We run parcel depots for a national postal operator.
We want a table-top robot arm with 3D vision and a gripper, to move small cartons where staff work beside it.

1. We need 200 sets a year.
2. Cartons weigh up to 2 kg and stand up to 250 mm high, side by side without gaps. Their tops are flat and closed, and their sizes and print are known to us. They lie up to 700 mm from the arm's first axis, turned up to 45° either way and leaning up to 15°. They are to be set down square.
3. The arm is rated for 5 kg, its tool included, at 809 mm from its first axis to the wrist centre.
4. Every joint reaches at least 250°/s. The arm returns to a taught point within 0.1 mm.
5. It turns through at least 300° on its foot, and can't wind its cables further even if the control fails.
6. There is no fence. Contact with people must stay within ISO/TS 15066. The arm's state must show from every side. On a stop or a power cut it stays where it is, loaded.
7. Protection is IP54, against cardboard dust and splashes.
8. Our table has four M10 threads on a 150 mm square, and two 6 mm dowel holes 112 mm apart, on a line 89 mm from the square's centre. The rest of the top may be drilled to suit.
9. The arm's foot, with all that is fixed to it, fits 300 by 350 mm, mating plugs left out. The arm weighs at most 40 kg and the whole set at most 50 kg.
10. The control cabinet is a separate lot. It gives 200 V three-phase motor outputs and 24 V DC. Each site has air at 6 bar through a 4 mm hose.
11. The tool face follows ISO 9409-1-25-4-M4, so that tools from later tenders fit.
12. Wear parts have published sizes, can be had from more than one source, and are changed at the depot with hand tools.
13. The arm may stand unpowered for six months without losing its position reference.

## Design

**What the cartons ask of the joints**

1. **Six axes.** A four-axis arm keeps its tool plumb and can't follow a carton that leans 15°. With 50 mm from axis 1 to the shoulder, an upper arm of 370, an elbow offset of 50 and a forearm of 386, the reach is 50 + 370 + √(50² + 386²) = 809 mm.

2. **Load cases.** I estimate 8 kg for the upper arm, 4.5 for the elbow, 4 for the forearm and 1.5 for the wrist. Stretched level with 5 kg at the flange, axis 2 holds 9.81 × (8×0.185 + 4.5×0.4 + 4×0.62 + 1.5×0.78 + 5×0.84) = 109 N m. Axis 3 holds 9.81 × (4.5×0.03 + 4×0.25 + 1.5×0.41 + 5×0.47) = 40 N m. With the gripper (about 1 kg) held level and a 2 kg carton 250 mm high on it, axes 4 and 5 hold 9.81 × (1.5×0.05 + 1×0.15 + 2×0.375) = 9.6 N m.

| Axis | Static need, N m | Rated / peak, N m | Joint speed | Motor speed |
|---|---|---|---|---|
| 1 | 0 | 63 / 137 | 360°/s | 4,800 rpm |
| 2 | 109 | 137 / 204 | 300°/s | 5,000 rpm |
| 3 | 40 | 52 / 107 | 330°/s | 5,500 rpm |
| 4 | 9.6 | 16 / 34 | 500°/s | 5,560 rpm |
| 5 | 9.6 | 11 / 23 | 500°/s | 4,170 rpm |
| 6 | near 0 | 4.9 / 12 | 800°/s | 6,670 rpm |

3. **Motors.** On axis 2, 600 W at 3,000 rpm gives 1.91 N m, and 1.91 × 100 × 0.72 = 137 N m at the joint. A 400 W motor would give 92 and fail. Every motor has a spring-applied brake and an absolute encoder.

4. **Strain-wave reducers.** One arc minute of backlash in a planetary gear is 0.24 mm at 809 mm, over the 0.1 mm allowed.

**Keeping the arm slim and its cables inside**

5. **Motors beside their reducers, on belts.** In line with reducer 2, the 118 mm motor would stand out to 57 + 10 + 118 = 185 mm from the middle plane. With the belt the turret's skin ends at 99. Motor 6 alone drives directly. Motor plates slide 2 mm either way to tension stock belts.

6. **Forked links.** A link hung on one side of the turret would sit some 200 mm off it at these widths, and load one bearing with 23 × 9.81 × 0.2 = 45 N m whenever it carries 5 kg. In a fork the far cheek carries the reducer and the near one a hollow trunnion with a 6810 bearing (6807 at the wrist). The reducer locates the link, and the second bearing floats endwise.

7. **Harness.** Reducers 1 and 4 are hollow, with tubes of 25 and 15 mm bore; the trunnions have 40 and 28. The cables and the air hose fill 31% of the first tube and 41% of the second. Motor 6's cables make a loose turn of about 400 mm round axis 5, so ±125° twists them by about 310° a metre. A keyed plug in the upper arm parts the harness.

8. **Turret joint.** Stretched, the moment on reducer 1 is 109 + 23×9.81×0.05 = 120 N m; I double it for acceleration. Eight M5 on a 70 mm circle then see 4 × 240 / (8 × 0.07) = 1.7 kN at most, well under their preload of some 6 kN. The reducer is ordered with a bearing for these 240 N m.

9. **End stop.** At 360°/s the stretched arm has about 8 kg m² and 160 J. A ductile 16 mm stainless pin in the base bends to take it, and is renewed. A hardened striker meets it 2° beyond each end of the 340° range.

**Finding and lifting a carton**

10. **Vacuum from above.** Fingers can't enter between cartons that touch. The 60 mm cup seals on about 53 mm, and 85 kPa there gives 187 N, nine times the weight of 2 kg. It screws onto a short stem. A compact ejector makes the vacuum in the gripper.

11. **Camera on a post.** On the wrist, a 0.6 kg camera would use up payload, and its cables would cross at least five joints. On a 45 mm slotted post it sits 1,055 mm above the table, tilted 30° towards the arm. Known cartons let software work out a 3D pose from one flat picture. Height is the weak direction: 0.1% error in apparent size is 1.2 mm at 1.2 m.

**Dust, splashes and people**

12. **Covers.** The links are closed by rounded plastic covers. Foam of 1.5 mm is squeezed to 1 mm, while solid feet under the screws set the gap. The elbow's shells meet on a bead of sealant, and a split wiper closes the gap round the turret.

13. **State light.** A lamp on the post alone would at times be hidden by the arm. An opal ring of 238 mm round the base shows white, green or red. A tall carton close by can hide the ring, so a lamp at the top of the post shows the same colours.

14. **Base.** Motor 1 stands upright 60 mm behind axis 1, which leaves the middle free for cables. The sockets are on the rear panel, in two shell sizes that can't be swapped. A lithium cell behind a small hatch keeps the encoders' turn counts.

**Making 200 a year**

- Six link castings: A356, sand cast round cores and then machined. I judge that dies don't pay at this number. Most walls are 5 to 8 mm, with 1 to 1.5° of draft. The reducer and trunnion bores of each fork are bored in line.
- Covers, elbow shells and caps, lower collar, gripper shell and cap: PC-ABS, moulded and painted, with walls of 2.5 to 3 mm. I judge that simple moulds just pay.
- Turret caps, upper collar halves, hatch and wrist cable parts: sintered PA12, without moulds.
- Trunnions, input flanges, neck, wrist nose and gripper ring: turned 6061. The tool flange is stainless.
- Floor, panel, gussets and camera bracket: laser-cut sheet. The post is sawn from stock extrusion.
- Bought: motors, reducers, belts, pulleys, bearings, seals, connectors, ejector, cup, camera and post lamp.

**Assembly and service**

1. Press the reducers' dowels, stop pin and striker into the links on the bench, so that their pressing force passes no reducer's bearing.
2. Fit reducer 1, motor 1 and belt 1 to the base, and tension the belt while the underside is open. Add the panel with the lower harness, close its clip in the base, and add hatch and floor, with a bead of sealant round the floor's edge; bolt the base to the table, then add the light ring.
3. Bolt on the turret and fit motor 2.
4. Lower the upper arm between the cheeks; push in reducer 2 from the far side and the trunnion from the near side. Do the same for elbow and wrist, with the forearm bolted to reducer 4 in between.
5. Pull the harness on through the joints, tension the other belts, close the remaining clips and master the axes with gauge pins (axis 4 by its two index pins).
6. Fit the covers. Their screws go in dry with a nylon patch, since liquid thread locker cracks PC-ABS.
7. Add the gripper by its four screws, then its cup, which covers them and must come off first again; then the post with camera and lamp.

Belt 4 goes round the harness; it is led back out over the plug in the upper arm.

**Check against the brief**

| Need | Verdict |
|---|---|
| 1. 200 a year | Processes chosen for it; not costed |
| 2. Reach to cartons | Met for the grip: at 250 mm high, 700 out and leaning 15°, the wrist needs 765 mm and has 799. Met for the lift of an upright carton, by little: stem and cup stand only 50 mm out of the gripper, so a 250 mm carton rises clear of neighbours as tall up to 50 + √(759² − 385²) = 704 mm out, and at 700 it clears them by 7 mm. With 60 mm more stem it would be 665 mm. The price is less room over taller neighbours: those that stand more than 50 mm higher must be taken first. Not shown for the lift of a carton that leans 15° away from the arm: drawn out along its lean, it comes clear only up to 50 + √(759² − 359²) − 500 × sin 15° = 589 mm out. Further out it must be turned upright as it rises, and the room for that between its neighbours has still to be worked out |
| 2. Finding cartons | To be tested. At 700 mm out the line of sight is 26° off the lens's axis straight across the arm and up to 46° beside it, so cartons must lie where the lens's field reaches. The arm must swing aside for the picture |
| 2. Turn and set down square | Met, unless the print must face one way. The outside loop of lines leaves axis 6 only 135°; with cartons turned ±45°, pick and place must lie within 90° of swing. Beyond that the carton must be set down half a turn round, which asks at most 90° of axis 6 but turns its print |
| 2. Holding 2 kg | At 15° a 250 mm carton tips with 19.6 × sin 15° × 125 = 634 N mm. A 34 mm cup pulls with 60 N, but would hold only (60 − 19) × 15 = 615; the 60 mm cup holds (187 − 19) × 26 = 4,400. To be tested on dusty card, and checked against the narrowest carton top |
| 3. 5 kg at 809 mm | Met in joint torque, if the 5 kg has its centre within 0.2 m of axis 5 and 0.09 m of axis 6. The gripper takes about 1 kg of it |
| 4. Speed | Met by the motors' speeds: 300°/s on the slowest joint. That turns reducer 2's input at 5,000 rpm, where greased units of size 32 are commonly limited to 4,800; it must be ordered for 5,000, or axis 2 held to 288°/s. Raising 5 kg at full stretch at 300°/s, axis 2 asks 109 × 5.24 / 0.72 = 790 W of a 600 W motor, so only for short moves |
| 4. 0.1 mm | To be tested |
| 5. 300° and a stop | 340°, met; the pin needs a crash test, and at 450°/s and 250 J, since a failed control may run motor 1 up to its 6,000 rpm |
| 6. Contact | To be tested. 160 J is far too much for contact, so the cabinet must slow the arm near people. Its lot needs a safety-rated scanner for that and, against clamping, a safe limit on the torque beyond what holds the arm up. A fixed limit that lets axis 2 hold 109 N m would let it press down with 2 × 109 / 0.81 = 269 N |
| 6. State light | Met: where a tall carton stands close in front of the ring, the lamp on the post shows over it, 1.1 m above the table |
| 6. Holding | Missed when a belt tears: the brakes sit on the motors, so its link then falls. On axes 2 to 5 they must move to the reducers' input shafts, with a sensor that drops them when a belt tears; the covers over axes 2, 3 and 5 must grow for them. The brakes' sizes, their seats beside the pulleys and the sensor have still to be worked out. With whole belts, holding is to be tested; brake 2 needs 109 / 100 = 1.1 N m. The ejector's valve is open without current, so the vacuum stays on as long as air comes. Where a power cut stops the compressor too, the carton falls once the site's air tank is empty, so the tank must last until staff have taken the carton down; how long it lasts is to be tested |
| 7. IP54 | To be tested. The floor plate has no gasket, so a bead of sealant closes its edge, and the gripper's housing is open, so its ejector is IP65 itself |
| 8. Table | Met: the foot has four holes for M10 on a 150 mm square, and two 6 mm dowels 112 mm apart, on a line 89 mm from its centre. The post's foot needs four M12 threads drilled, 214 by 270 mm apart |
| 9. Size | Met: 238 by 300 mm |
| 9. Mass | Estimated at 34 and 44 kg; to be weighed |
| 10. Supplies | Met for 200 V, 24 V and air. The encoders also need 5 V, which the cabinet's lot must add |
| 11. Tool face | Met: four M4 threads and a 4 mm pin hole on a 25 mm circle, inside a 31.5 mm pilot. The gripper's own plate costs axis 5 its last 16° upward |
| 12. Wear parts | Met in part. Belts and bearings have published sizes. Suction cups differ between makers, so the stem takes them by a G1/4 thread, which many share. The input shafts' seals are 15 × 21 × 3 and 10 × 17 × 3, thin sizes that several makers list for needle bearings. Missed for the tool flange's seal, 32 × 40 × 4, and the turret's wiper, 188 × 198 × 5, which need common sizes too: a 32 × 42 seal would leave 0.5 mm of wall beside the heads of the nose's screws, so the nose has to be drawn anew for it. Missed for the reducers, which differ between makers; will the buyer accept one source for them? The bearings are pressed on and need a puller. Belt 1's tension screws face down inside the base, behind the floor, whose bead is cut and laid afresh, so the arm is best unbolted for it: folded first, then lifted off by two people and laid on a padded bench, or its 34 kg may tip |
| 13. Six months | Met on paper: 2.4 Ah / 0.3 mA = 8,000 h, or 11 months, from a fresh cell. Six months take 1.3 Ah, so the cell must be changed before a second such rest |

The model below has neither the brakes on the input shafts nor common sizes for those last two seals. It can't be released before the brakes, the lift of leaning cartons and the guard against contact are settled and the cup is tested.

design.py (build123d, millimetres) builds the pieces and their assembly, and ends with product, the parts list, where each made piece names the folder of its shop programs. Its other words: bodies: what moves as one, the first standing still; joins: how the copies of a body hold; joints: a tree, each at 0 in the pose drawn; couples: gears, screws, belts and cables; cables: drawn only; order: each copy with the way it comes from, and how far; show: about six seconds of the product at work; stands: false if it is held, hung or bolted down; mounted: what a wall, door or bench holds; part_of: the larger machine; yearly: how many are made in a year; spec: the ratings, loads, sizes and flows of such a product; drives: what moves each axis; tools: tool points with their payload. Part 1 of 5:

FILE: design.py
"""Six-axis collaborative arm, 5 kg at 809 mm, with its vacuum gripper and the post of its guidance camera."""

import math
from bisect import bisect
from collections import namedtuple
from functools import cache
from itertools import accumulate, combinations

from build123d import *
from build123d.topology import SkipClean


# ---------------------------------------------------------------- axes and pose
SHOULDER_X, SHOULDER_Z = 50, 365
UPPER_ARM, ELBOW_OFFSET, FOREARM, HAND = 370, 50, 386, 80
SWING, LEAN, PITCH, TOOL_TURN = 90, 10, 26, 10
TABLE = Pos(0, 0, 15)  # the table's top; the bolts reach so far into it
ARM = TABLE * Pos(SHOULDER_X, 0, SHOULDER_Z) * Rot(0, LEAN, 0)
ELBOW = ARM * Pos(0, 0, UPPER_ARM) * Rot(0, PITCH - LEAN, 0)
FORE = ELBOW * Pos(0, 0, ELBOW_OFFSET)
WRIST = FORE * Pos(FOREARM, 0, 0) * Rot(0, -PITCH, 0)
TOOL = WRIST * Rot(0, 0, TOOL_TURN)
FAR, NEAR = 1, -1  # the belts run in the far cheeks, the harness in the near ones

# ---------------------------------------------------------------- shop sizes
WALL, SHELL, STOCK, DRAFT = 6, 3, 1.5, 1.5  # cast wall, cover wall, machining stock, degrees of draft
THIN_SHELL, MOULD_DRAFT, WELLS = 2.5, 1, {3: 6.2, 4: 7.8}  # the wall of the blue shells, degrees of draft on mouldings, wells for screw heads
GASKET, FOAM, STRIP_GAP, STRIP = 1, 1.5, 1.2, 2  # the gap under a cover's rim and its foam; the gap at its seam and that foam
SEAM, LEAD = 0.8, 0.5  # open seams, lead-in chamfers
EDGE_BREAK = 0.3  # on cut edges that a hand meets
COVER_PEGS, PEG_HIGH, PEG_PLAY = {3: 5.3, 4: 6.6}, 1.2, 0.3  # by screw: the hollow pegs that locate a cover
PITCHES = {2.5: 0.45, 3: 0.5, 4: 0.7, 5: 0.8, 6: 1, 8: 1.25, 10: 1.5}
CLEAR = {2.5: 2.9, 3: 3.4, 4: 4.5, 5: 5.5, 6: 6.6, 8: 9, 10: 11}
FINE, COARSE = {3: 3.2}, {3: 3.6}  # ISO 273's other rows: for a piloted and dowelled flange, and for a long moulding
CORE = {2.5: 2.05, 3: 2.5, 4: 3.3, 5: 4.2, 6: 5, 8: 6.8, 10: 8.5}
DRILL_POINT = 140
PLUG_HEAD, PLUG_GRIP, PLUG_OVER = (3, 1.5), 4, 0.3  # a rubber plug's head, wider than its hole and high; its length in the hole
DATUM = 10  # reamed through a driven link with its bearing seat; the output pilot is bored true to it from the other side

# ---------------------------------------------------------------- skins: side outlines, and (place, half width, fullness) along them
# turret: a dome with a forked tower on it
DOME = [(160, -96, 96, 96, 2), (192, -96, 96, 96, 2), (222, -94, 96, 92, 2.3), (242, -89, 95, 87, 2.7), (257, -82, 93, 82, 3), (272, -72, 90, 76, 3.2)]  # z, rear, front, half width, fullness
TOWER = [(-24, 200), (-24, 260), (-24, 320), (-25, 375), (-21, 404), (-6, 421), (20, 428), (47, 430), (76, 427), (101, 413), (112, 388), (114, 360), (107, 330),
         (91, 302), (77, 276), (69, 245), (62, 205), (52, 168), (20, 150), (-14, 166)]
TOWER_WIDTH = [(150, 70, 3), (185, 86, 3.3), (208, 97, 4), (250, 99, 4.3), (310, 99, 4.6), (430, 99, 5)]
# upper arm, about axis 2 with z towards axis 3
ARM_LINE = [(0, -72), (-48, -57), (-75, -18), (-87, 30), (-94, 70), (-100, 125), (-103, 190), (-102, 250), (-95, 300), (-80, 355), (-63, 396), (-40, 418), (-8, 427),
            (23, 424), (50, 408), (63, 380), (60, 345), (43, 305), (27, 262), (19, 215), (19, 175), (26, 135), (35, 100), (49, 62), (66, 25), (70, -13), (50, -55)]
ARM_WIDTH = [(-75, 45, 4.5), (0, 45, 4.5), (85, 45, 4), (122, 53, 3.6), (162, 77, 3.6), (198, 97, 4), (230, 101, 4.4), (300, 101, 4.8), (435, 101, 5)]
# forearm, along axis 4, symmetric about it
FORE_LINE = [(30, 0), (45, 28), (80, 44), (110, 50), (155, 55), (215, 58), (280, 58), (335, 56), (386, 51), (419, 37), (436, 0)]
FORE_WIDTH = [(30, 44, 2), (110, 50, 2.1), (130, 57, 2.9), (155, 63, 4), (200, 64, 4.5), (437, 64, 4.6)]
FORE_COVER_LINE = [(147, 0), (147, 22), (154, 39), (176, 46), (230, 49), (290, 49), (345, 47), (388, 43), (416, 30), (428, 0)]
FORE_BUMP_LINE = [(149, 0), (149, 21), (156, 37), (177, 44), (230, 47), (275, 47), (315, 45), (345, 32), (356, 0)]

# Strain-wave unit: flange, bearing barrel, flange to output face, output pilot, cup, hub, the two bolt circles, input shaft, its hollow, O-ring bore and cord.
Reducer = namedtuple("Reducer", "name rim thick barrel reach out cup hub circle bolts bolt out_circle out_bolts out_bolt shaft hollow o_ring cord grams")
SIZE_32 = Reducer("32", 112, 10, 92, 40, 64, 81, 16, 102, 12, 5, 42, 8, 8, 15, 0, 88, 1.5, 2400)
SIZE_20 = Reducer("20", 93, 10, 72, 28, 45, 50, 13, 82, 8, 5, 32, 8, 6, 15, 0, 63, 1.5, 980)
SIZE_17 = Reducer("17", 62, 14, 48, 12.5, 38, 41, 9, 56, 8, 3, 27, 6, 4, 10, 0, 47, 1, 400)
SIZE_14 = Reducer("14", 55, 9, 40, 7, 31, 34, 6.8, 49, 6, 3, 24, 4, 3, 8, 0, 39, 1, 190)
HOLLOW_25 = Reducer("25 hollow", 110, 10, 94, 18, 80, 62, 12, 102, 12, 4, 70, 8, 5, 34, 29, 0, 0, 1600)
HOLLOW_17 = Reducer("17 hollow", 80, 10, 64, 30, 54, 44, 11, 74, 8, 3, 44, 8, 4, 25, 19, 0, 0, 880)
HOLLOW_PILOT = {HOLLOW_25: (86, 6), HOLLOW_17: (60, 5)}  # on the input side: diameter, length
PILOT = 2  # how far an output flange enters its link
# The dowel that clocks an output flange: diameter, radius and angle. It is twice as long as thick; half of it is pressed into the driven link, and the flange slides onto the other half.
OUTPUT_PINS = {HOLLOW_25: (4, 35, 0), SIZE_32: (4, 27, 0), SIZE_20: (4, 18.5, 0), HOLLOW_17: (4, 22, 0), SIZE_17: (3, 13.5, 0), SIZE_14: (3, 12, 225)}
FLANGE_SCREWS = (-108, -72, 72, 108)  # degrees from its dowel to the output screws of size 14, which lie between the tool's holes
# Servomotor: square frame, pilot, bolt circle, screw, shaft and its length, then the lengths of flange, stator, brake and encoder.
Motor = namedtuple("Motor", "name frame pilot circle screw shaft nose flange stator brake encoder grams")
MOTOR_600 = Motor("600 W", 60, 50, 70, 5, 14, 30, 7, 76, 26, 16, 2000)
MOTOR_400 = Motor("400 W", 60, 50, 70, 5, 14, 18, 7, 66, 26, 16, 1650)
MOTOR_300 = Motor("300 W", 60, 50, 70, 5, 14, 30, 7, 58, 26, 16, 1450)
MOTOR_150 = Motor("150 W", 40, 30, 46, 4, 8, 20, 6, 64, 24, 16, 780)
MOTOR_100 = Motor("100 W", 40, 30, 46, 4, 8, 25, 6, 52, 24, 16, 650)
MOTOR_50 = Motor("50 W", 40, 30, 46, 4, 8, 14, 6, 32, 22, 14, 450)
Plug = namedtuple("Plug", "name nose hood aside")  # the widths of nose and hood, and how far it stands from the motor's middle
POWER_PLUGS, ENCODER_PLUG = {60: Plug("Power plug", 14, 17, 7.5), 40: Plug("Small power plug", 11, 13, 5.5)}, Plug("Encoder plug", 7.5, 9.5, -6.5)
PLUG_NOSE, PLUG_HOOD = (7, 6), (9, 10)  # thick and long; the encoder's round nose is too thick for a power socket
KEYS, KEY_BACK, FLAT = {8: (3, 1.8, 8), 12: (4, 2.5, 10), 14: (5, 3, 12)}, 1.5, 0.5  # DIN 6885 A as servomotors have them, by shaft: side, depth in the shaft, length; from the shaft's end; depth of a hollow shaft's flats
END_SCREW = (3, 9, 3)  # holds wave generator 6 on its motor's shaft: thread, its depth, the hub's floor
# A reducer's pulley has flanges and its motor's has none, so that a belt slides on from the side.
Pulley = namedtuple("Pulley", "pitch teeth bore width screw flanged")
PULLEY_1, MOTOR_PULLEY_1 = Pulley(5, 30, 34, 12, 4, True), Pulley(5, 30, 14, 10, 4, False)
PULLEY_2, MOTOR_PULLEY_2 = Pulley(5, 28, 12, 18, 4, True), Pulley(5, 28, 14, 16, 4, False)
PULLEY_3, MOTOR_PULLEY_3 = Pulley(5, 24, 12, 12, 4, True), Pulley(5, 24, 14, 10, 4, False)
PULLEY_4, PULLEY_5, MOTOR_PULLEY_4 = Pulley(3, 40, 25, 10, 3, True), Pulley(3, 30, 8, 10, 3, True), Pulley(3, 30, 8, 8, 3, False)
PULLEYS = {1: (PULLEY_1, MOTOR_PULLEY_1), 2: (PULLEY_2, MOTOR_PULLEY_2), 3: (PULLEY_3, MOTOR_PULLEY_3), 4: (PULLEY_4, MOTOR_PULLEY_4), 5: (PULLEY_5, MOTOR_PULLEY_4)}
BELTS = {5: (0.57, 2.1, 1.7), 3: (0.38, 1.2, 1.2)}  # by pitch: pitch line over the tips, tooth height, back
BELT_SIZES = {1: (270, 9), 2: (425, 15), 3: (425, 9), 4: (318, 6), 5: (432, 6)}  # by axis: stock length, width
SET_SCREW = 4
Bearing = namedtuple("Bearing", "name bore outside width grams")
B6810, B6807, B6002, B6902 = Bearing("6810", 50, 65, 7, 52), Bearing("6807", 35, 47, 7, 29), Bearing("6002", 15, 32, 9, 30), Bearing("6902", 15, 28, 7, 16)
B6900, B6800, B688 = Bearing("6900", 10, 22, 6, 9), Bearing("6800", 10, 19, 5, 5), Bearing("688", 8, 16, 5, 4)
PLAY, TIGHT, LIGHT, FLOAT = 0.04, 0.02, 0.01, 0.5  # off a pilot's diameter; on a bearing's journal; off its housing; behind a support bearing
SNUG, UNDERSIZE = 0.008, 0.03  # on an input shaft's journals; off the hole of a hardened pin


def taut(axis, aside=0):
    """How far along its link a motor stands from its reducer when their belt is taut; aside is its offset across the link."""
    big, small = (p.pitch * p.teeth / math.pi for p in PULLEYS[axis])
    free = BELT_SIZES[axis][0] - math.pi * (big + small) / 2
    apart = (free + math.sqrt(free ** 2 - 2 * (big - small) ** 2)) / 4
    return round(math.sqrt(apart ** 2 - aside ** 2), 1)


# ---------------------------------------------------------------- made drive parts
Trunnion = namedtuple("Trunnion", "flange thick pilot spigot reach bore circle bolts bolt bearing")
TRUNNION, WRIST_TRUNNION = Trunnion(90, 4, 68, 7, 15, 40, 80, 6, 4, B6810), Trunnion(62, 3, 48, 5, 8, 28, 55, 4, 3, B6807)
Plate = namedtuple("Plate", "motor side span ear thick slots screw")
PLATE_60, PLATE_40 = Plate(MOTOR_600, 62, 82, 38, 6, (36, 10), 4), Plate(MOTOR_100, 42, 62, 32, 4, (26.5, 8), 3)
PLATE_TRAVEL, PLATE_CORNER = 4, 7
INPUT_RIM, INPUT_SPIGOT, INPUT_LIP, INPUT_PULLEY, END_PLAY = 3, 2, 2.5, 5.5, 0.1  # a flange's rim and spigot; from its seat in to the bearing, and out to the pulley; the shaft's end play
# A solid input shaft runs in two bearings, each against a shoulder: the one in the input flange takes its thrust outward, the one in the output flange that into the cup.
Input = namedtuple("Input", "bearing pilot seal")
INPUT = {SIZE_32: Input(B6002, B6900, (15, 21, 3)), SIZE_20: Input(B6902, B6900, (15, 21, 3)), SIZE_17: Input(B6800, B688, (10, 17, 3))}
Tube = namedtuple("Tube", "flange thick outside bore length")
TUBE_1, TUBE_4 = Tube(58, 2, 28, 25, 55), Tube(35, 2, 18, 15, 64)

# ---------------------------------------------------------------- base and light ring
BASE_R, DECK, DECK_THICK, BASE_WALL = 98, 143, 8, 8
FOOT, FOOT_HIGH, FOOT_CORNER, BOLT_SQUARE, FLUTE = 198, 20, 30, 150, 12.5
BASE_PINS, BASE_PIN = [(-56, -89), (56, -89)], (6, 32, 10)  # they locate the foot on the table: diameter, length, depth in the table
BOX_WIDE, BOX_BACK, BOX_HIGH = 140, 165, 132  # the socket box behind the base
PANEL, PANEL_Z, PANEL_THICK, WINDOW, PANEL_RECESS = (126, 118), 66, 4, (100, 94), (106, 100)
PANEL_SCREWS = [(x, z) for x in (-57, 57) for z in (-53, 0, 53)]
Socket = namedtuple("Socket", "at flange holes front rear pin rings")  # MIL-DTL-26482, mounted from behind; its pins lie in rings (diameter, count)
POWER_SOCKET = Socket((24, 24.5), 42.9, 34.9, 38.1, 36.8, 1.6, ((9, 6), (18, 12), (27, 12)))  # size 24-31
SIGNAL_SOCKET = Socket((24, -28), 36.5, 29.4, 31.75, 30.5, 1, ((7.5, 7), (14.5, 13), (21.5, 20)))  # size 20-41
SOCKETS, SOCKET_THICK, SOCKET_BACK, BAYONET = (POWER_SOCKET, SIGNAL_SOCKET), 3, 22, 1.5  # the flange; to the end of the cable clamp; room for the bayonet's pins
AIR_INLET, EARTH_STUD, EARTH_WASHER, EARTH_BAR, EARTH_WAYS = (-38, 38), (-16, 39), 1.2, (30, 10, 8), [(x, y) for x in (-11.5, -7, 7, 11.5) for y in (-2.3, 2.3)]
BATTERY_BOARD, BATTERY_AT, BATTERY_HOLES, STANDOFF = (44, 72), (-24, -8), [(x, y) for x in (-17, 17) for y in (-32, 32)], 20
BATTERY_PLUG, CELL_AT, CELL_PEGS = (12, 16), (0, -26), [(6, -23.25), (-6, 23.25)]  # the cell lies on the board's underside, behind the hatch
HATCH, HATCH_THICK, HATCH_SCREWS = (49, 78), 4, [(x, y) for x in (-20.5, 20.5) for y in (-20, 20)]
HATCH_WINDOW, HATCH_CORNER, HATCH_SEAL, HATCH_SPIGOT = (28, 62), 8, 3, (0.3, 1.5, 2)  # the gasket's width; the spigot's play, wall and depth
FLOOR_RECESS, FLOOR_THICK, FLOOR_R, FLOOR_TAIL = 4, 2, 94, (130, 160)
FLOOR_SCREWS = [(-61, -61), (61, -61), (-83, 22), (83, 22), (-58, 153), (58, 153)]
MOTOR_1_Y, MOTOR_1_Z = taut(1), 115
STOP_R, STOP_LOW, STOP_ROOT, STOP_TOP, STOP_D, STOP_TIP = 69, 82, 118, 168, 16, (9, 14.5, 6.5)  # radius; heights of its end, its clamped root and its top; the tip's diameter, length and cone
STOP_SLOT, STOP_BOSS, STRIKER, STRIKER_BOSS = (38, 18.5), (52, 30, 76), (10, 40, 14), (26, 201)  # room to bend; the boss's sides and underside; diameter, length, overhang; diameter, top
ZERO_AT, ZERO_PIN = (-48, 38), 6  # axis 1's mastering holes
RING_CABLE, RING_CABLE_HOLE = (-66, 31), 8
RING_R, RING_LOW, RING_HIGH, RING_WALL = 119, 150, 175, 4
COLLAR_LOW, COLLAR_HIGH, COLLAR_BORE = 139, 191, 97.5
WIPER, LAND_TOP, COLLAR_HOLE = (188, 198, 5), 189, 158  # the seal between the upper collar and the turret, and the end of its land; the lower collar's opening
RING_POSTS, RING_SCREWS, POST_HOLE, LED_BOARD, LED_Z = 208, 166, 4.3, (89, 111), 150  # bolt circles; the holes at the posts; the boards' radii and height
LED_GAP, LED_PLUGS = 1, (25, 155)  # between the two boards; degrees to each board's sockets
RING_SPACER, COLLAR_LIP, COLLAR_END = (POST_HOLE, 8, 24), 1, 2  # between board and upper collar; how far that enters the light ring; the wall across each end of its halves

# ---------------------------------------------------------------- forks: half the gap, the floor that carries reducer and trunnion, the seat of the cover, where the cover begins
Fork = namedtuple("Fork", "gap floor seat seam")
TURRET_FORK, ARM_FORK, FORE_FORK = Fork(48, 57, 64, {NEAR: 269, FAR: 192}), Fork(55, 63, 73, {NEAR: 189, FAR: 189}), Fork(36, 42, 52, 146)
TURRET_LOW, TURRET_FLOOR, DOME_TOP, CHANNEL, TURRET_BORE = 169, 183, 257, 240, 52
MOTOR_2_AT, MOTOR_3_AT = (SHOULDER_X - 30, SHOULDER_Z - taut(2, 30)), (-43, UPPER_ARM - taut(3, 43))
MOTOR_4_AT, MOTOR_5_AT = (34, ELBOW_OFFSET - taut(4)), (FOREARM - taut(5), 48)
TURRET_SCREWS, CAP_SCREWS = {NEAR: [(-8, 407), (96, 404)], FAR: [(-8, 407), (94, 410), (-42, 212)]}, [(-13, 277), (68, 285)]
ARM_SCREWS = {NEAR: [(-49, 396), (51, 383), (-80, 306), (14, 274), (-91, 217), (-10, 207)],
              FAR: [(-49, 396), (51, 383), (-80, 306), (14, 274), (-91, 217), (4, 199)]}
FORE_SCREWS = [(206, 42), (287, 43), (367, 39), (164, -37), (231, -42), (321, -42), (413, -24)]
FORE_PEGS = FORE_SCREWS[1::4]  # in the middle, so that the long cover shrinks evenly to both ends
COVER_GRIP, BOSS = 5, 3.2  # under a cover screw's head; by how much a boss is wider than its well
CORNER_BOSS = 13  # round the far turret cover's upper front screw, at the root of its draft
DRUM_HALF, DRUM_PLATE, ELBOW_GAP, ELBOW_FLAT = 43.5, 8, 110, 262
FEED_POST = (14, 41, (210, 330))  # they feed the shoulder's bearing ring from the output plate as the upper arm freezes: diameter, radius, angles clear of the harness
SCOOP = ((-31, 94, 190), (12, 97, 277), 24, 150)  # the hollow facet on the arm cover: its edge, slope and radius
STRAP_Z, STRAP_WIDE, STRAP_THICK, STRAP_LAP = 448, 25, 1.2, (44, 2)  # where its end lies on the first turn, and how much lower
CAP_ROWS = [(226, -96, 99, 94, 2.35), (242, -92, 98, 90, 2.7), (257, -85, 97, 85, 3), (268, -77, 96, 81, 3.2), (281, -60, 100, 78, 3.5), (297, -30, 108, 76, 3.8)]
CAP_LINES = {"rear": [(-100, 257), (-5, 257), (-5, 285), (-22, 285), (-31, 273), (-100, 265)], "front": [(57, 264), (68, 256), (92, 234), (114, 231), (114, 291), (84, 295), (64, 294)]}
CAP_THICK, CAP_PLAY, EAR_PLAY, CAP_CORNER, CHANNEL_REAR = 2.5, 0.7, 0.3, 3.5, (-28, 56)  # the channel widens behind the cheeks, for the upper arm's swing back
EAR_DRAFT = {NEAR: 3.5, FAR: MOULD_DRAFT}  # behind the ears' notches; on the near cover these walls end in the seam, where the mould's halves shut
SADDLE = [(-100, 242), (-72, 248), (-40, 254), (-12, 260), (25, 264), (62, 272), (80, 272), (100, 260), (112, 252)]  # what the upper arm sweeps
ROOF_AT, ROOF_SLOPE, ROOF_ENDS, ROOF_THICK, ROOF_CORNER = (-1, 264.7), 15, (-64, 66), 5, 8  # the cast roof over motor 2, between the cheeks
ROOF_HOLE, ZERO_PORT = 84, 10  # the ways through it to axis 1's output screws and mastering hole
EAR_LEDGES = (1, 52)  # the near cheek is closed under the caps' ears, behind the one place and ahead of the other

# ---------------------------------------------------------------- elbow, forearm, wrist
ELBOW_R, ELBOW_HALF, ELBOW_ROUND, SNOUT_R, ELBOW_NOSE = 106, 53, 26, 51, ((69, 104), (106, 0))
HUB_R, HUB_HALF, NOSE_R, NOSE_BACK, NOSE_FACE, NOSE_WALL = 46, 48, 43, -16, 62, 7
LEGS, LEGS_HALF, LEGS_APART = [(12, -20), (36.5, -20), (36.5, -76), (23, -76), (12, -42)], 36, 44  # they carry motor 4
ELBOW_CHORD, ELBOW_CAP_SCREWS, ELBOW_CAP_GRIP, ELBOW_CAP_GAP = -81.5, [(0, -29), (0, 29)], 4, 1.1  # the caps, and the gap for their gaskets
ELBOW_CAPS = [Rot(0, turn, 0) for turn in (0, 90)]  # motor 4 comes out through the lower one, and the rear one opens the way to reducer 4's pulley
HORN, HORN_END = [(-7, -30), (7, -30), (6, -87.5), (-6, -87.5)], -85  # a pair under the middle of each cap takes its screws
SHELL_SCREWS, SHELL_OPENING = [(-12, 44), (39, 23), (-22, -40)], {NEAR: 68, FAR: 76}
GATE_FLAT = (6, 2, 52.9)  # on a cap's far side, where its gate is cut off flush: wide, high, from the middle
SHELL_DRAFT = 2.5  # inside the elbow's shells, so that the edges of the caps' openings lean by over 3 degrees
NECK_D, NECK_END = 86, 107.5
INDEX_PIN, NECK_INDEX, FORE_INDEX = (4, 12), (90, 5), (113, 50.5, 9)  # two pins that stand in line at axis 4's zero: x, the forearm's height there, depth
FORE_ROOT, FORE_SPIGOT, FORE_FLOOR, FORE_BORE, CROTCH, CROTCH_HOLE, FORE_WALL = 109, 61, 115, 32, 304, 54, 5
FORE_LEDGE, FORE_MOUTH = (141, 176, 46), (152, 74, 14)  # the land under a cover's rear end: from, to, underside; the opening in it: start, height, corner
FORE_CROWN, BUMP_CROWN, BUMP_STEP, BUMP_HALF, OUTLET_APART, OUTLET_Y = 77, 90, 260, 33, 9, 82
BUMP_ROOT, STEP_WALL, PANEL_NUT = 60, 4, (10, 3)  # where the step's draft begins; the wall that holds the outlets; their nuts, across flats and thick
STEP_FILLET, OUTLET_SEAT, NUT_SEAT = THIN_SHELL / 2, 9.8, 10.4  # in the inside corners of the step and its rails; the seats of the outlets and their nuts in them
TOP_PORT = (254, 57)
WRIST_R, WRIST_HUB, WRIST_HALF, WRIST_END, WRIST_POCKET = 34, 37, 34, -50, 43
WRIST_CEILING, CABLE_ARM, CABLE_FOOT, CABLE_FOOT_SCREWS = 20, (9, 5, 12), (25, 10, 4), [(-8.5, -15.5), (8.5, -15.5)]  # the arm that carries the clamp of motor 6's cables: width, underside, top
CLAMP_D, CLAMP_Y, CLAMP_NOTCH, CLAMP_SLIT, CLAMP_HEAD = 25, (-43, -35), 1.5, (1, 9.5), 6.5  # it turns inside the trunnion; the slit's width and end; from the slit to its screw's head
ADAPTER_THICK, ADAPTER_CIRCLE, NOSE_D, NOSE_LONG, SEAL = 7, 58, 60, 20, (32, 40, 4)
ADAPTER_SLOT = (3.6, 3)  # for the second dowel, pointing at the first
FLANGE_PILOT, FLANGE_RECESS, FLANGE_CIRCLE, FLANGE_PIN, FLANGE_THICK = 31.5, 16, 25, 4, 7  # ISO 9409-1-25-4-M4

# ---------------------------------------------------------------- gripper, below the wrist centre
TOOL_PLATE, TOOL_TAB, TOOL_PLATE_END = 62, (60, 30), -96
GRIPPER_SCREWS, KEY_HOLE = [(x, y) for x in (-10, 10) for y in (-24.5, 24.5)], 8  # they hold the whole gripper, and are reached through it
NECK_RING, NECK_RING_BORE, NECK_RING_PILOT, NECK_RING_END, LINE_Z, LINE_APART, LINE_FACE = 90, 34, 40, -112, -103, 6, 43
GRIPPER_TOP, GRIPPER_LOW, GRIPPER_ROUND, GRIPPER_SEAM, GRIPPER_END = (108, 92), (94, 78), 16, -134, -200
EJECTOR, EJECTOR_EARS, EJECTOR_FEET = (56, 40), [(x, y) for x in (-34, 34) for y in (-14, 14)], [(-20, 0), (20, 0)]
STEM_D, STEM_BORE, STEM_END, STEM_THREAD, STEM_PITCH, CUP_D, CUP_END = 16, 6, -222, 13.157, 1.337, 60, -250  # G1/4
STEM_WASHER, STEM_FOOT, CUP_TAP = (13.2, 17, 1.5), 12, 11  # one at each end of the stem; the length of its lower thread, and the depth of the cup's
CARTON, CARTON_TURN = (178, 170, 104), 5

# ---------------------------------------------------------------- camera post
POST = TABLE * Pos(-481, -90, 0)
POST_SIDE, POST_LONG, POST_FOOT, POST_BOLTS = 45, 1080, (300, 320, 18), (214, 270)
POST_CORNER = 1.5  # the foot's corners are broken, like its edges
GUSSET, GUSSET_TOE, GUSSET_THICK, GUSSET_BEND, GUSSET_HOLES = 90, 14, 3, 4, (34, 72)
GUSSET_SLOTS, GUSSET_SLOT, GUSSET_PITCH, GUSSET_BRACE = (10, 22, 26, 22, 10), 4, 14, 16  # lengths, width and pitch of the slots; the band between them and the free edge
TIES = (130, 146, 688)
CAMERA, LENS, CAMERA_AT, CAMERA_TILT, CAMERA_HOLES = (68.5, 65.5, 127), (54, 52), (80, 1055), 30, [(x, z) for x in (-20, 20) for z in (-20, 20)]
BRACKET, BRACKET_THICK, BRACKET_HOLES = (-22, 120, 1010, 1098), 5, (1025, 1080)
JUNCTION, JUNCTION_AT = (70, 40, 22), (75, 95)
LAMP_Z, LAMP_OUT, LAMP_THICK, LAMP_HOLES = 1098, 28, 3, (-16, -41)  # the lamp's shelf, level with the post's end; from the post to its middle; its bracket's thickness and screws

# ---------------------------------------------------------------- where the drives sit, each in the frame of the link that carries it
TO = {FAR: Rot(-90, 0, 0), NEAR: Rot(90, 0, 0)}
DOWN, AHEAD, ASTERN = Rot(180, 0, 0), Rot(0, 90, 0), Rot(0, -90, 0)
LINKS = {"base": TABLE, "turret": TABLE, "upper arm": ARM, "elbow": ELBOW, "forearm": FORE, "wrist": WRIST, "flange": TOOL}
PARENT, CHILD = dict(enumerate(LINKS, 1)), dict(enumerate(LINKS))
REDUCERS = {1: HOLLOW_25, 2: SIZE_32, 3: SIZE_20, 4: HOLLOW_17, 5: SIZE_17, 6: SIZE_14}
RATIOS = {1: 80, 2: 100, 3: 100, 4: 50, 5: 50, 6: 50}
MOTORS = {1: MOTOR_400, 2: MOTOR_600, 3: MOTOR_300, 4: MOTOR_150, 5: MOTOR_100, 6: MOTOR_50}
PLATES = {1: PLATE_60, 2: PLATE_60, 3: PLATE_60, 4: PLATE_40, 5: PLATE_40}
TRUNNIONS = {2: TRUNNION, 3: TRUNNION, 5: WRIST_TRUNNION}
MOUNT = {1: Pos(0, 0, DECK + HOLLOW_25.thick) * DOWN,
         2: Pos(SHOULDER_X, TURRET_FORK.floor, SHOULDER_Z) * TO[FAR],
         3: Pos(0, ARM_FORK.floor, UPPER_ARM) * TO[FAR],
         4: Pos(NOSE_FACE + HOLLOW_17.thick, 0, ELBOW_OFFSET) * ASTERN,
         5: Pos(FOREARM, FORE_FORK.floor, 0) * TO[FAR],
         6: Pos(0, 0, WRIST_END - ADAPTER_THICK - SIZE_14.thick)}
OUTPUT = {1: MOUNT[1], 2: Pos(0, TURRET_FORK.floor, 0) * TO[FAR], 3: Pos(0, ARM_FORK.floor, 0) * TO[FAR],
          4: Pos(0, 0, -ELBOW_OFFSET) * MOUNT[4], 5: Pos(0, FORE_FORK.floor, 0) * TO[FAR], 6: MOUNT[6]}  # the same places, in the frame of the driven link
SUPPORT = {2: Pos(SHOULDER_X, -TURRET_FORK.floor, SHOULDER_Z) * TO[NEAR], 3: Pos(0, -ARM_FORK.floor, UPPER_ARM) * TO[NEAR], 5: Pos(FOREARM, -FORE_FORK.floor, 0) * TO[NEAR]}
SUPPORTED = {2: Pos(0, -TURRET_FORK.floor, 0) * TO[NEAR], 3: Pos(0, -ARM_FORK.floor, 0) * TO[NEAR], 5: Pos(0, -FORE_FORK.floor, 0) * TO[NEAR]}
PLATE_AT = {1: Pos(0, MOTOR_1_Y, MOTOR_1_Z),
            2: Pos(MOTOR_2_AT[0], TURRET_FORK.floor, MOTOR_2_AT[1]) * TO[FAR],
            3: Pos(MOTOR_3_AT[0], ARM_FORK.floor, MOTOR_3_AT[1]) * TO[FAR],
            4: Pos(MOTOR_4_AT[0], 0, MOTOR_4_AT[1]) * AHEAD * Rot(0, 0, 90),
            5: Pos(MOTOR_5_AT[0], MOTOR_5_AT[1], 0) * TO[FAR] * Rot(0, 0, 90),
            6: Pos(0, 0, WRIST_END) * DOWN}
MOTOR_AT = {axis: PLATE_AT[axis] * Rot(0, 0, turn) for axis, turn in {1: 0, 2: 90, 3: 0, 4: 0, 5: 0, 6: 0}.items()}  # the plugs lie on a motor's +y side
PULLEY_Z = {1: HOLLOW_25.thick + DECK_THICK + 2, 4: HOLLOW_17.thick + NOSE_WALL + 2, **{a: REDUCERS[a].thick + INPUT_PULLEY for a in TRUNNIONS}}
Clip = namedtuple("Clip", "link d place")  # holds the harness beside a joint, so that the twist doesn't reach the plugs
CLIPS = {"base": Clip("base", 20, Pos(-43, 30, 52) * DOWN * Rot(0, 0, 90)),
         "motor 2": Clip("turret", 8, Pos(-47, 0, TURRET_FLOOR) * Rot(0, 0, -90)),
         "turret": Clip("turret", 20, Pos(27.5, -TURRET_FORK.seat, 292) * TO[NEAR] * Rot(0, 0, 73)),
         "upper arm": Clip("upper arm", 20, Pos(-41, -ARM_FORK.seat, 274.5) * TO[NEAR] * Rot(0, 0, 83)),
         "root": Clip("forearm", 14, Pos(157, -4, 0) * TO[NEAR] * Rot(0, 0, 180)),
         "forearm": Clip("forearm", 8, Pos(265, -FORE_FORK.seat, -4) * TO[NEAR])}
CLIP_BAND, CLIP_REACH = (9, 1.8, 1.2), 8  # width, thickness with the cushion, the ear's thickness; from the cables to the screw
# The harness parts under the near arm cover, so that belt 4 comes off over the end of its upper length. x runs along the cables, and z = 0 lies on the cover's seat.
COUPLER_AT = Pos(-44.4, -ARM_FORK.seat, 245) * TO[NEAR] * Rot(0, 0, 83)
COUPLER, COUPLER_NOSE, COUPLER_EAR, COUPLER_SCREWS = (20, 48, 21), (8, 42, 15), (10, 3), [(-15, 29), (-5, 29)]  # each half and the plug's nose: long, wide, high; the ear's width and thickness
PANEL_AT = Pos(0, BOX_BACK, PANEL_Z) * TO[FAR] * Rot(0, 0, 180)


# ================================================================ lofts
UPRIGHT = Plane(origin=(0, 0, 0), x_dir=(0, 0, 1), z_dir=(0, 1, 0))  # a link that runs along z
LENGTHWISE = Plane(origin=(0, 0, 0), x_dir=(1, 0, 0), z_dir=(0, -1, 0))  # a link that runs along x


def blend(table, s):
    """The values at s on smooth curves that pass through a table's rows and never overshoot them."""
    k = min(max(bisect([row[0] for row in table], s) - 1, 0), len(table) - 2)
    rates = [[(v - u) / (b[0] - a[0]) for u, v in zip(a[1:], b[1:])] for a, b in zip(table, table[1:])]
    slopes = [rates[0], *([2 * p * q / (p + q) if p * q > 0 else 0 for p, q in zip(a, b)] for a, b in zip(rates, rates[1:])), rates[-1]]
    h = table[k + 1][0] - table[k][0]
    t = min(max((s - table[k][0]) / h, 0), 1)
    return [(1 + 2 * t) * (1 - t) ** 2 * a + t * (1 - t) ** 2 * h * p + t * t * (3 - 2 * t) * b + t * t * (t - 1) * h * q
            for a, b, p, q in zip(table[k][1:], table[k + 1][1:], slopes[k], slopes[k + 1])]


def section(s, a0, a1, half, n, end=0.0, spans=14):
    """A link's section at s: a0 to a1 across, half to each side of the parting, with draft. n: 2 an ellipse, 5 nearly square. end: 0 to 1, how far into a rounded end it lies."""
    mid, wide, high = (a0 + a1) / 2, (a1 - a0) / 2, half * (1 - end ** n) ** (1 / n)
    lean, edges = min(math.tan(math.radians(DRAFT)) * high, 0.3 * wide), []
    rise = [math.sin(k * math.pi / 400) ** (2 / n) for k in range(201)]
    quarter = [((wide - lean * r) * math.sqrt(max((1 - (r * high / half) ** n) ** (2 / n) - end * end, 0) / (1 - end * end)), high * r) for r in rise]
    outline = quarter + [(-a, h) for a, h in quarter[-2::-1]]
    for way in (1, -1):
        fine = [Vector(s, mid + a, way * h) for a, h in outline]
        run = [0, *accumulate((b - a).length for a, b in zip(fine, fine[1:]))]
        spots = [(bisect(run, d := run[-1] * k / spans) - 1, d) for k in range(1, spans)]
        points = [fine[0], *(fine[i] + (fine[i + 1] - fine[i]) * ((d - run[i]) / (run[i + 1] - run[i])) for i, d in spots), fine[-1]]
        ways = [Vector(0, -lean, turn * way * high).normalized() * (run[-1] / spans) for turn in (1, -1)]
        edges.append(Edge.make_spline(points, ways, parameters=list(range(spans + 1)), scale=False))
    return Wire(edges)


def inset(outline, by, count):
    """Points at even steps round a smooth closed outline, moved inward."""
    curve = Edge.make_spline([Vector(*p) for p in outline], periodic=True)
    hand = math.copysign(1, sum(a[0] * b[1] - a[1] * b[0] for a, b in zip(outline, outline[1:] + outline[:1])))
    spots = [(curve @ (k / count), curve % (k / count)) for k in range(count)]
    return [(p.X - hand * by * t.Y, p.Y + hand * by * t.X) for p, t in spots]


def both_sides(half_line):
    return half_line + [(s, -a) for s, a in half_line[-2:0:-1]]


def pillow(outline, widths, ends, at, wall=0.0, step=18):
    """A smooth link with this side outline (along, across), rounded off over the depths of its two ends; with wall, the room inside it."""
    rim = inset(outline, wall, 600)
    first, last = min(p[0] for p in rim), max(p[0] for p in rim)

    def row(turn):
        s = first + 0.4 + (last - first - 0.8) * (1 - math.cos(turn)) / 2
        across = [p[1] + (q[1] - p[1]) * (s - p[0]) / (q[0] - p[0]) for p, q in zip(rim, rim[1:] + rim[:1]) if (p[0] < s) != (q[0] < s)]
        half, n = blend(widths, s)
        flare = math.hypot(1, (blend(widths, s + 2)[0] - blend(widths, s - 2)[0]) / 4)
        return s, min(across), max(across), half - wall * flare, n, max(0, 1 - (s - first) / (ends[0] - wall), 1 - (last - s) / (ends[1] - wall))

    rows = [row(math.pi * k / 400) for k in range(401)]
    run = [0, *accumulate(math.hypot(b[0] - a[0], b[2] - a[2]) for a, b in zip(rows, rows[1:]))]
    count = round(run[-1] / step)
    return Solid.make_loft([at * section(*rows[min(bisect(run, run[-1] * k / count) - 1, 400) if k < count else 400]) for k in range(count + 1)])


def body(rows, at, wall=0.0, count=9):
    """A smooth solid through rows (along, from, to, half width, fullness), cut square at both ends."""
    places = [rows[0][0] + (rows[-1][0] - rows[0][0]) * k / (count - 1) for k in range(count)]
    return Solid.make_loft([at * section(s, a0 + wall, a1 - wall, half - wall, n) for s in places for a0, a1, half, n in [blend(rows, s)]])


def crowned(outline, y0, y1, edge, wall=0.0):
    """A cover's body on an outline (x, z): from y0 up to a flat crown at y1, its flank rounded in over edge; with wall, the room inside it."""
    wires = []
    for degrees in (-8, 6, 20, 34, 48, 62, 76):
        t = math.radians(degrees)
        rim = inset(outline, wall + (edge - wall / 2) * (1 - math.cos(t)), 48)
        y = y0 + (y1 - wall - y0) * math.sin(t) / math.sin(math.radians(76))
        wires.append(Wire([Edge.make_spline([Vector(x, y, z) for x, z in rim], periodic=True, parameters=list(range(49)))]))
    return Solid.make_loft(wires)


@cache
def dome(wall=0.0):
    return body(DOME, UPRIGHT, wall)


@cache
def tower(wall=0.0):
    return pillow([(z, x) for x, z in TOWER], TOWER_WIDTH, (40, 62), UPRIGHT, wall)


@cache
def arm_skin(wall=0.0):
    return pillow([(z, x) for x, z in ARM_LINE], ARM_WIDTH, (72, 64), UPRIGHT, wall)


@cache
def fore_skin(wall=0.0):
    return pillow(both_sides(FORE_LINE), FORE_WIDTH, (45, 50), LENGTHWISE, wall, step=14)


# ================================================================ machined features: each stands on a place whose z points out of the work
Taps = namedtuple("Taps", "places d depth fine", defaults=(0,))  # fine: the pitch, if it isn't the coarse one
Drills = namedtuple("Drills", "places d depth")
Reams = namedtuple("Reams", "places d depth")
Spots = namedtuple("Spots", "places d depth over")  # flat-bottomed, from over above the place
Seat = namedtuple("Seat", "place d depth over fit", defaults=(0, False))  # a round recess or bore; one that fits has a lead-in
BackFace = namedtuple("BackFace", "place d depth high bore")  # a screw seat on the far side of a floor, reached through its bore
Pocket = namedtuple("Pocket", "place sizes corner over")  # a level floor under centred rectangles


def circle(place, d, count, z=0.0, start=None):
    """Places on a bolt circle, half a step off the x axis unless start is given."""
    return [place * Pos(0, 0, z) * spot for spot in PolarLocations(d / 2, count, 180 / count if start is None else start, rotate=False).local_locations]


def grid(place, spots, z=0.0):
    return [place * Pos(x, y, z) for x, y in spots]


def corners(x, y):
    return [(a * x, b * y) for a in (-1, 1) for b in (-1, 1)]


def on_side(spots, y, side):
    return [Pos(x, side * y, z) * TO[side] for x, z in spots]


def raised(places, z):
    return [place * Pos(0, 0, z) for place in places]


def flipped(places, z=0.0):
    return [place * Pos(0, 0, z) * DOWN for place in places]


def turned(profile):
    """A solid of revolution about z from (radius, z) corners."""
    return Solid.revolve(Face(Wire.make_polygon([(r, 0, z) for r, z in profile])), 360, Axis.Z)


def block(x0, x1, y0, y1, z0, z1):
    return Solid.make_box(abs(x1 - x0), abs(y1 - y0), abs(z1 - z0), Plane((min(x0, x1), min(y0, y1), min(z0, z1))))


def rod(place, d, z0, z1):
    return place * turned([(0, z0), (d / 2, z0), (d / 2, z1), (0, z1)])


def tapered(place, d, z0, z1):
    """A round boss or print of diameter d at z0, drafted towards z1."""
    return place * turned([(0, z0), (d / 2, z0), (d / 2 - abs(z1 - z0) * math.tan(math.radians(DRAFT)), z1), (0, z1)])


def rounded(place, wide, high, corner, z0, z1, taper=0):
    with BuildPart() as part:
        with BuildSketch(Plane.XY.offset(z0)):
            RectangleRounded(wide, high, corner)
        extrude(amount=z1 - z0, taper=taper)
    return place * part.part.solid()


def prism(outline, y0, y1, taper=0, corner=0, grow=0):
    """An outline (x, z) drawn out from y0 to y1."""
    with BuildPart() as part:
        with BuildSketch(Plane.XZ.offset(-y0)) as sketch:
            Polygon(*outline[::1 if sum(a[0] * b[1] - a[1] * b[0] for a, b in zip(outline, outline[1:] + outline[:1])) > 0 else -1], align=None)
            if corner:
                fillet(sketch.vertices(), corner)
            if grow:
                offset(amount=grow)
        extrude(amount=y0 - y1, taper=taper)
    return part.part.solid()


def drafted(x0, x1, z0, z1, half):
    """A block that narrows to each side of the parting, y = 0."""
    lean = half * math.tan(math.radians(DRAFT))
    return Solid.make_loft([Wire.make_polygon([(x0 + by, y, z0 + by), (x1 - by, y, z0 + by), (x1 - by, y, z1 - by), (x0 + by, y, z1 - by)]) for y, by in ((-half, lean), (0, 0), (half, lean))], ruled=True)


def drill_depth(taps):
    return taps.depth + 3 * (taps.fine or PITCHES[taps.d])


def first_drill(f):
    """The drill that goes before a tap or a reamer."""
    if isinstance(f, Taps):
        return f.d - f.fine if f.fine else CORE[f.d]
    return round(f.d - (0.2 if f.d < 13 else 0.5), 1)


def point(d):
    return d / 2 / math.tan(math.radians(DRILL_POINT / 2))


def cutters(features):
    """The room that the features take out of a piece."""
    tools = []
    for f in features:
        if isinstance(f, Taps):
            core, deep = first_drill(f), drill_depth(f)
            tool = turned([(0, 0.5), (f.d / 2, 0.5), (f.d / 2, -f.depth), (core / 2, -f.depth), (core / 2, -deep), (0, -deep - point(core))])
            tools += [place * tool for place in f.places]
        elif isinstance(f, Drills):
            tools += [place * turned([(0, 0.5), (f.d / 2, 0.5), (f.d / 2, -f.depth), (0, -f.depth - point(f.d))]) for place in f.places]
        elif isinstance(f, Reams):
            core, deep = first_drill(f), f.depth + 1
            tools += [place * turned([(0, 0.5), (f.d / 2, 0.5), (f.d / 2, -f.depth), (core / 2, -f.depth), (core / 2, -deep), (0, -deep - point(core))]) for place in f.places]
        elif isinstance(f, Spots):
            tools += [rod(place, f.d, -f.depth, f.over) for place in f.places]
        elif isinstance(f, Seat) and f.fit:
            tools.append(f.place * turned([(0, -f.depth), (f.d / 2, -f.depth), (f.d / 2, -LEAD), (f.d / 2 + LEAD, 0), (f.d / 2 + LEAD, 0.5), (0, 0.5)]))
        elif isinstance(f, Seat):
            tools.append(rod(f.place, f.d, -f.depth, f.over or 0.5))
        elif isinstance(f, BackFace):
            tools.append(rod(f.place, f.d, -f.depth - f.high, -f.depth))
        else:
            tools += [rounded(f.place, *size, f.corner, 0, f.over) for size in f.sizes]
    return tools


def one(shape):
    """The main solid of a boolean's result."""
    solids = [solid for item in (shape if isinstance(shape, list) else [shape]) for solid in item.solids()]
    return solids[0] if len(solids) == 1 else max(solids, key=lambda solid: len(solid.faces()))


def less(shape, *tools):
    with SkipClean():
        return one(shape.cut(*tools))


def joined(shape, *others):
    with SkipClean():
        return one(shape.fuse(*others))


def reducer_seat(axis, fork, thick):
    """A cheek's seat for its reducer."""
    unit, at = REDUCERS[axis], MOUNT[axis]
    return [Seat(at, unit.rim + 1, 0, fork.seat - fork.floor + 1), Seat(at, unit.barrel, thick + 1, fit=True),
            Taps(circle(at, unit.circle, unit.bolts), unit.bolt, thick + 2 * PITCHES[unit.bolt])]


def trunnion_seat(axis, fork, thick):
    trunnion, at = TRUNNIONS[axis], SUPPORT[axis]
    return [Seat(at, trunnion.flange + 2, 0, fork.seat - fork.floor + 1), Seat(at, trunnion.pilot, thick + 1, fit=True),
            Taps(circle(at, trunnion.circle, trunnion.bolts), trunnion.bolt, thick + 2 * PITCHES[trunnion.bolt])]


def plate_seat(axis, over, depth):
    plate, at = PLATES[axis], PLATE_AT[axis]
    return [Pocket(at, [(plate.side + 2, plate.side + PLATE_TRAVEL + 1), (plate.span + 2, plate.ear + PLATE_TRAVEL + 1)], PLATE_CORNER - 0.5, over),
            Taps(grid(at, corners(*plate.slots)), plate.screw, depth)]


def output_seat(axis, half, plate):
    """The driven link's recess for a reducer's output, and the seat of its screws inside."""
    unit, at = REDUCERS[axis], OUTPUT[axis]
    floor = at * Pos(0, 0, PILOT - unit.reach)
    inside = at * Pos(0, 0, -unit.reach - plate) * DOWN
    return [Seat(floor, unit.barrel + 2, 0, half + 2 - floor.position.Y), Seat(floor, unit.out, PILOT, fit=True),
            Drills(circle(at, unit.out_circle, unit.out_bolts, -unit.reach), CLEAR[unit.out_bolt], plate + 2),
            Seat(inside, unit.out_circle + 2 * unit.out_bolt + 1, 0, STOCK + 1)]


def bearing_seat(axis, half, through):
    """The driven link's seat, in which its support bearing floats; the reducer's bearing locates the link."""
    trunnion, bearing, mouth = TRUNNIONS[axis], TRUNNIONS[axis].bearing, Pos(0, -half, 0) * TO[NEAR]
    return [Seat(mouth, bearing.outside, half + SUPPORTED[axis].position.Y + trunnion.reach + bearing.width + FLOAT, fit=True), Seat(mouth, bearing.outside - 5, through)]


def output_pin(u, place=Pos()):
    """On a reducer's output face, z into the reducer."""
    _, radius, angle = OUTPUT_PINS[u]
    return place * Rot(0, 0, angle) * Pos(radius, 0, -u.reach)


def output_screws(u, place=Pos(), z=0.0):
    if u == SIZE_14:
        return [place * Rot(0, 0, OUTPUT_PINS[u][2] + angle) * Pos(u.out_circle / 2, 0, z) for angle in FLANGE_SCREWS]
    return circle(place, u.out_circle, u.out_bolts, z)


def pin_seat(axis, through=0):
    """The driven link's hole for the dowel of its reducer."""
    unit = REDUCERS[axis]
    return Reams([output_pin(unit, OUTPUT[axis])], OUTPUT_PINS[unit][0], through or OUTPUT_PINS[unit][0] + 0.5)


def pilot_relief(axis):
    """The driven link backs only the outer ring of an input shaft's second bearing."""
    unit = REDUCERS[axis]
    return Spots([OUTPUT[axis] * Pos(0, 0, -unit.reach)], INPUT[unit].pilot.outside - 3, 1, 0.5)


def datum(axis, plate):
    """From the seat of the output screws, through the plate behind them and its stock; a rubber plug closes it."""
    return Reams([OUTPUT[axis] * Pos(0, 0, -REDUCERS[axis].reach - plate) * DOWN], DATUM, plate + 7)


def zero_hole(axis, fork):
    """For mastering: with the near cover off and the driven link square to this one, a gauge pin passes trunnion and cheek, and enters that link. A rubber plug closes the hole."""
    t = TRUNNIONS[axis]
    return Reams([SUPPORT[axis] * Pos(t.circle / 2, 0)], t.bolt, fork.floor - fork.gap + 1)


def zero_seat(axis, half):
    t = TRUNNIONS[axis]
    return Reams([Pos(t.circle / 2, -half, 0) * TO[NEAR]], t.bolt, t.bolt + 1)


def pegged(spots):
    """The two screws at which a cover is located: on all but the forearm's, those that lie furthest apart."""
    return FORE_PEGS if spots == FORE_SCREWS else max(combinations(spots, 2), key=lambda pair: math.dist(*pair))


def peg_seats(spots, fork, side, d):
    return Spots(on_side(pegged(spots), fork.seat, side), round(COVER_PEGS[d] + PEG_PLAY, 1), PEG_HIGH + PEG_PLAY, 0.5)


def clip_screw(name):
    return CLIPS[name].place * Pos(0, CLIPS[name].d / 2 + CLIP_REACH)


def clip_boss(name):
    return rod(clip_screw(name), 10, -12, 50)


def clip_lug(name, long, thick):
    """It reaches from a wall to a clip's screw."""
    return rounded(clip_screw(name) * Pos(0, long / 2 - 5), 10, long, 4.5, -thick, 0)


def above(side, y, start, lengthwise=False, lean=0.0):
    """All that lies outside the plane y on that side and beyond start along the link; lean drafts the step."""
    profile = [(start, y), (600, y), (600, 150), (start - (150 - y) * math.tan(math.radians(lean)), 150)]
    face = Face(Wire.make_polygon([(s, side * out, -200) if lengthwise else (-200, side * out, s) for s, out in profile]))
    return Solid.extrude(face, (0, 0, 400) if lengthwise else (400, 0, 0))

def bosses(spots, d, y0, side, outline, taper=0):
    """Screw lugs that run out from these spots into the nearest wall of an outline."""
    rim, lugs = inset(outline, 0, 120), []
    for x, z in spots:
        wall = min(rim, key=lambda p: math.dist(p, (x, z)))
        place = Plane((x, side * y0, z), x_dir=(wall[0] - x, 0, wall[1] - z), z_dir=(0, side, 0)).location
        lugs.append(rounded(place * Pos(20 - d / 2, 0), 40, d, d / 2 - 0.5, 0, 60, taper))
    return lugs


# ================================================================ castings: each gives its outer body, with stock, and the core that hollows it
def floor_outline(grow=0.0):
    with BuildSketch() as sketch:
        Circle(FLOOR_R + grow)
        with Locations((0, FLOOR_TAIL[1] / 2)):
            RectangleRounded(FLOOR_TAIL[0] + 2 * grow, FLOOR_TAIL[1] + 2 * grow, 7 + grow)
    return sketch.sketch.face()


@cache
def base_casting():
    low, ceiling = -STOCK, DECK - DECK_THICK
    with BuildPart() as outer:
        with BuildSketch(Plane.XY.offset(low)):
            Circle(BASE_R)
        extrude(amount=DECK + 2 * STOCK, taper=1)
        with BuildSketch(Plane.XY.offset(low)):
            RectangleRounded(FOOT, FOOT, FOOT_CORNER)
        extrude(amount=FOOT_HIGH + STOCK - low, taper=1)
        with BuildSketch(Plane.XY.offset(low)):
            with Locations((0, (BOX_BACK + 4) / 2)):
                RectangleRounded(BOX_WIDE + 4, BOX_BACK + 4, 8)
        extrude(amount=BOX_HIGH - low, taper=1)
        with BuildSketch(Plane.XY.offset(FOOT_HIGH + STOCK)):
            with GridLocations(BOLT_SQUARE, BOLT_SQUARE, 2, 2):
                Circle(FLUTE)
        extrude(amount=DECK, taper=-1, mode=Mode.SUBTRACT)
    with BuildPart() as core:
        with BuildSketch(Plane.XY.offset(low)):
            Circle(BASE_R - BASE_WALL)
        extrude(amount=ceiling - low, taper=1)
        with BuildSketch(Plane.XY.offset(low)):
            with Locations((0, (BOX_BACK - BASE_WALL) / 2)):
                RectangleRounded(BOX_WIDE - 2 * BASE_WALL, BOX_BACK - BASE_WALL, 8)
        extrude(amount=BOX_HIGH - BASE_WALL - low, taper=1)
        with BuildSketch(Plane.XY.offset(low)):
            with GridLocations(BOLT_SQUARE, BOLT_SQUARE, 2, 2):
                Circle(FLUTE + WALL)
        extrude(amount=DECK, taper=-1, mode=Mode.SUBTRACT)
        for x, y in FLOOR_SCREWS:  # ribs that take the floor's screws
            add(Pos(x, y) * Rot(0, 0, math.degrees(math.atan2(y, x)) if y < 100 else 90 - math.copysign(45, x)) * rounded(Pos(8, 0), 26, 10, 4.5, low, DECK), mode=Mode.SUBTRACT)
        for side in (-1, 1):  # lugs for motor 1
            add(rounded(Pos(side * (PLATE_60.slots[0] + 1), MOTOR_1_Y), 12, 34, 4, MOTOR_1_Z + PLATE_60.thick - STOCK, DECK, -DRAFT), mode=Mode.SUBTRACT)
        add(rounded(Pos(0, -STOP_R - STOP_BOSS[1] / 2), STOP_BOSS[0], 2 * STOP_BOSS[1], 12, STOP_BOSS[2], DECK, -MOULD_DRAFT), mode=Mode.SUBTRACT)
        add(clip_lug("base", 40, 12), mode=Mode.SUBTRACT)
        add(tapered(Pos(0, 0), HOLLOW_PILOT[HOLLOW_25][0] - 2 * STOCK, ceiling - 2, DECK + STOCK))
        add(prism(corner_points(*WINDOW, 0, PANEL_Z), BOX_BACK - 14, BOX_BACK + 20, corner=8))
    return outer.part.solid(), core.part.solid()


def corner_points(wide, high, x, z):
    return [(x - wide / 2, z - high / 2), (x + wide / 2, z - high / 2), (x + wide / 2, z + high / 2), (x - wide / 2, z + high / 2)]


def base_features():
    deck, lugs = Pos(0, 0, DECK), PLATE_AT[1] * Pos(0, 0, PLATE_60.thick) * DOWN
    bolts, stop = grid(Pos(0, 0, FOOT_HIGH), corners(BOLT_SQUARE / 2, BOLT_SQUARE / 2)), Pos(0, -STOP_R, STOP_ROOT)
    return [Seat(deck, HOLLOW_PILOT[HOLLOW_25][0], DECK_THICK + 1, fit=True), Taps(circle(deck, HOLLOW_25.circle, HOLLOW_25.bolts), 4, DECK_THICK + 1.5),
            Taps(circle(deck, RING_SCREWS, 4, start=0), 4, DECK_THICK + 1.5), Reams([deck * Pos(*ZERO_AT)], ZERO_PIN, DECK_THICK + 1),
            Drills([deck * Pos(*RING_CABLE)], RING_CABLE_HOLE, DECK_THICK + 1), Spots(bolts, 20, 0, 2),
            Drills(flipped(bolts, -FOOT_HIGH), CLEAR[10], FOOT_HIGH + 1), Taps(flipped(grid(Pos(0, 0, FLOOR_RECESS), FLOOR_SCREWS)), 3, 8),
            *[Pocket(lugs * Pos(side * (PLATE_60.slots[0] + 1), 0), [(20, 44)], 9.5, STOCK + 1) for side in (-1, 1)], Taps(grid(lugs, corners(*PLATE_60.slots)), 4, 10),
            Taps(grid(PANEL_AT, PANEL_SCREWS), 4, 9), Pocket(PANEL_AT * Pos(0, 0, -GASKET), [PANEL_RECESS], 9.5, GASKET + 0.5),
            Pocket(stop, [STOP_SLOT], 7.5, DECK - STOP_ROOT + 0.5), Reams([stop], STOP_D, STOP_ROOT - STOP_LOW), Drills([stop], RING_CABLE_HOLE, STOP_ROOT - STOP_BOSS[2] + 1),
            Reams(grid(DOWN, [(x, -y) for x, y in BASE_PINS]), BASE_PIN[0], FOOT_HIGH + STOCK + 1), Taps([clip_screw("base")], 4, 8)]


def make_base():
    outer, core = base_casting()
    with BuildPart() as part:
        add(outer)
        add(core, mode=Mode.SUBTRACT)
        add(block(-200, 200, -200, BOX_BACK, 0, DECK), mode=Mode.INTERSECT)
        chamfer([*part.faces().sort_by(Axis.Z)[0].outer_wire().edges(), part.faces().sort_by(Axis.Y)[-1].edges().sort_by(Axis.Z)[-1]], EDGE_BREAK)
        extrude(floor_outline(0.5), FLOOR_RECESS, mode=Mode.SUBTRACT)
        add(cutters(base_features()), mode=Mode.SUBTRACT)
    return part.part


@cache
def turret_skin(wall=0.0):
    low = TURRET_FLOOR + STOCK if wall > SHELL else TURRET_LOW - 4
    limits = block(-200, 200, -200, 200, low, DOME_TOP - wall) if wall > SHELL else drafted(-200, 200, low, DOME_TOP + 2 - wall, 120)
    return joined(one(dome(wall) & limits), one(tower(wall) & block(-200, 200, -200, 200, LAND_TOP + 1, 500)))


def turret_screws(side):
    return TURRET_SCREWS[side] + CAP_SCREWS


def bossed_skin():
    """Reducer 2 leaves the far cover's upper front screw no room inside the skin, so its boss stands proud, up the cheek and the cover to the screw's head"""
    root = TURRET_FORK.gap - STOCK
    return joined(turret_skin(), tapered(on_side(TURRET_SCREWS[FAR], root, FAR)[1], CORNER_BOSS, 0, TURRET_FORK.seat + GASKET + COVER_GRIP - root))


def tunnel(at, y0, y1, size=(PLATE_60.side + 2, PLATE_60.side + PLATE_TRAVEL + 0.5)):
    """The way of a motor through a fork's walls."""
    return prism(corner_points(*size, *at), y0, y1, corner=PLATE_CORNER)


def turret_channel():
    """The room between the cheeks, in which the caps lie."""
    return drafted(-115, 135, CHANNEL - 1.3, 450, TURRET_FORK.gap), drafted(-114, CHANNEL_REAR[0] + 1.5, CHANNEL - 1.2, 275, CHANNEL_REAR[1])


ROOF = Pos(ROOF_AT[0], 0, ROOF_AT[1]) * Rot(0, -ROOF_SLOPE, 0)


def roof_z(x):
    return ROOF_AT[1] + (x - ROOF_AT[0]) * math.tan(math.radians(ROOF_SLOPE))


def vault(half, grow=0.0):
    """The roof over motor 2 with all that lies under it, grown or shrunk."""
    return prism([*[(x, CHANNEL - 20) for x in ROOF_ENDS], *[(x, roof_z(x)) for x in ROOF_ENDS[::-1]]], -half, half, corner=ROOF_CORNER, grow=grow)


def zero_port():
    return Pos(*ZERO_AT, roof_z(ZERO_AT[0])) * Rot(0, -ROOF_SLOPE, 0)
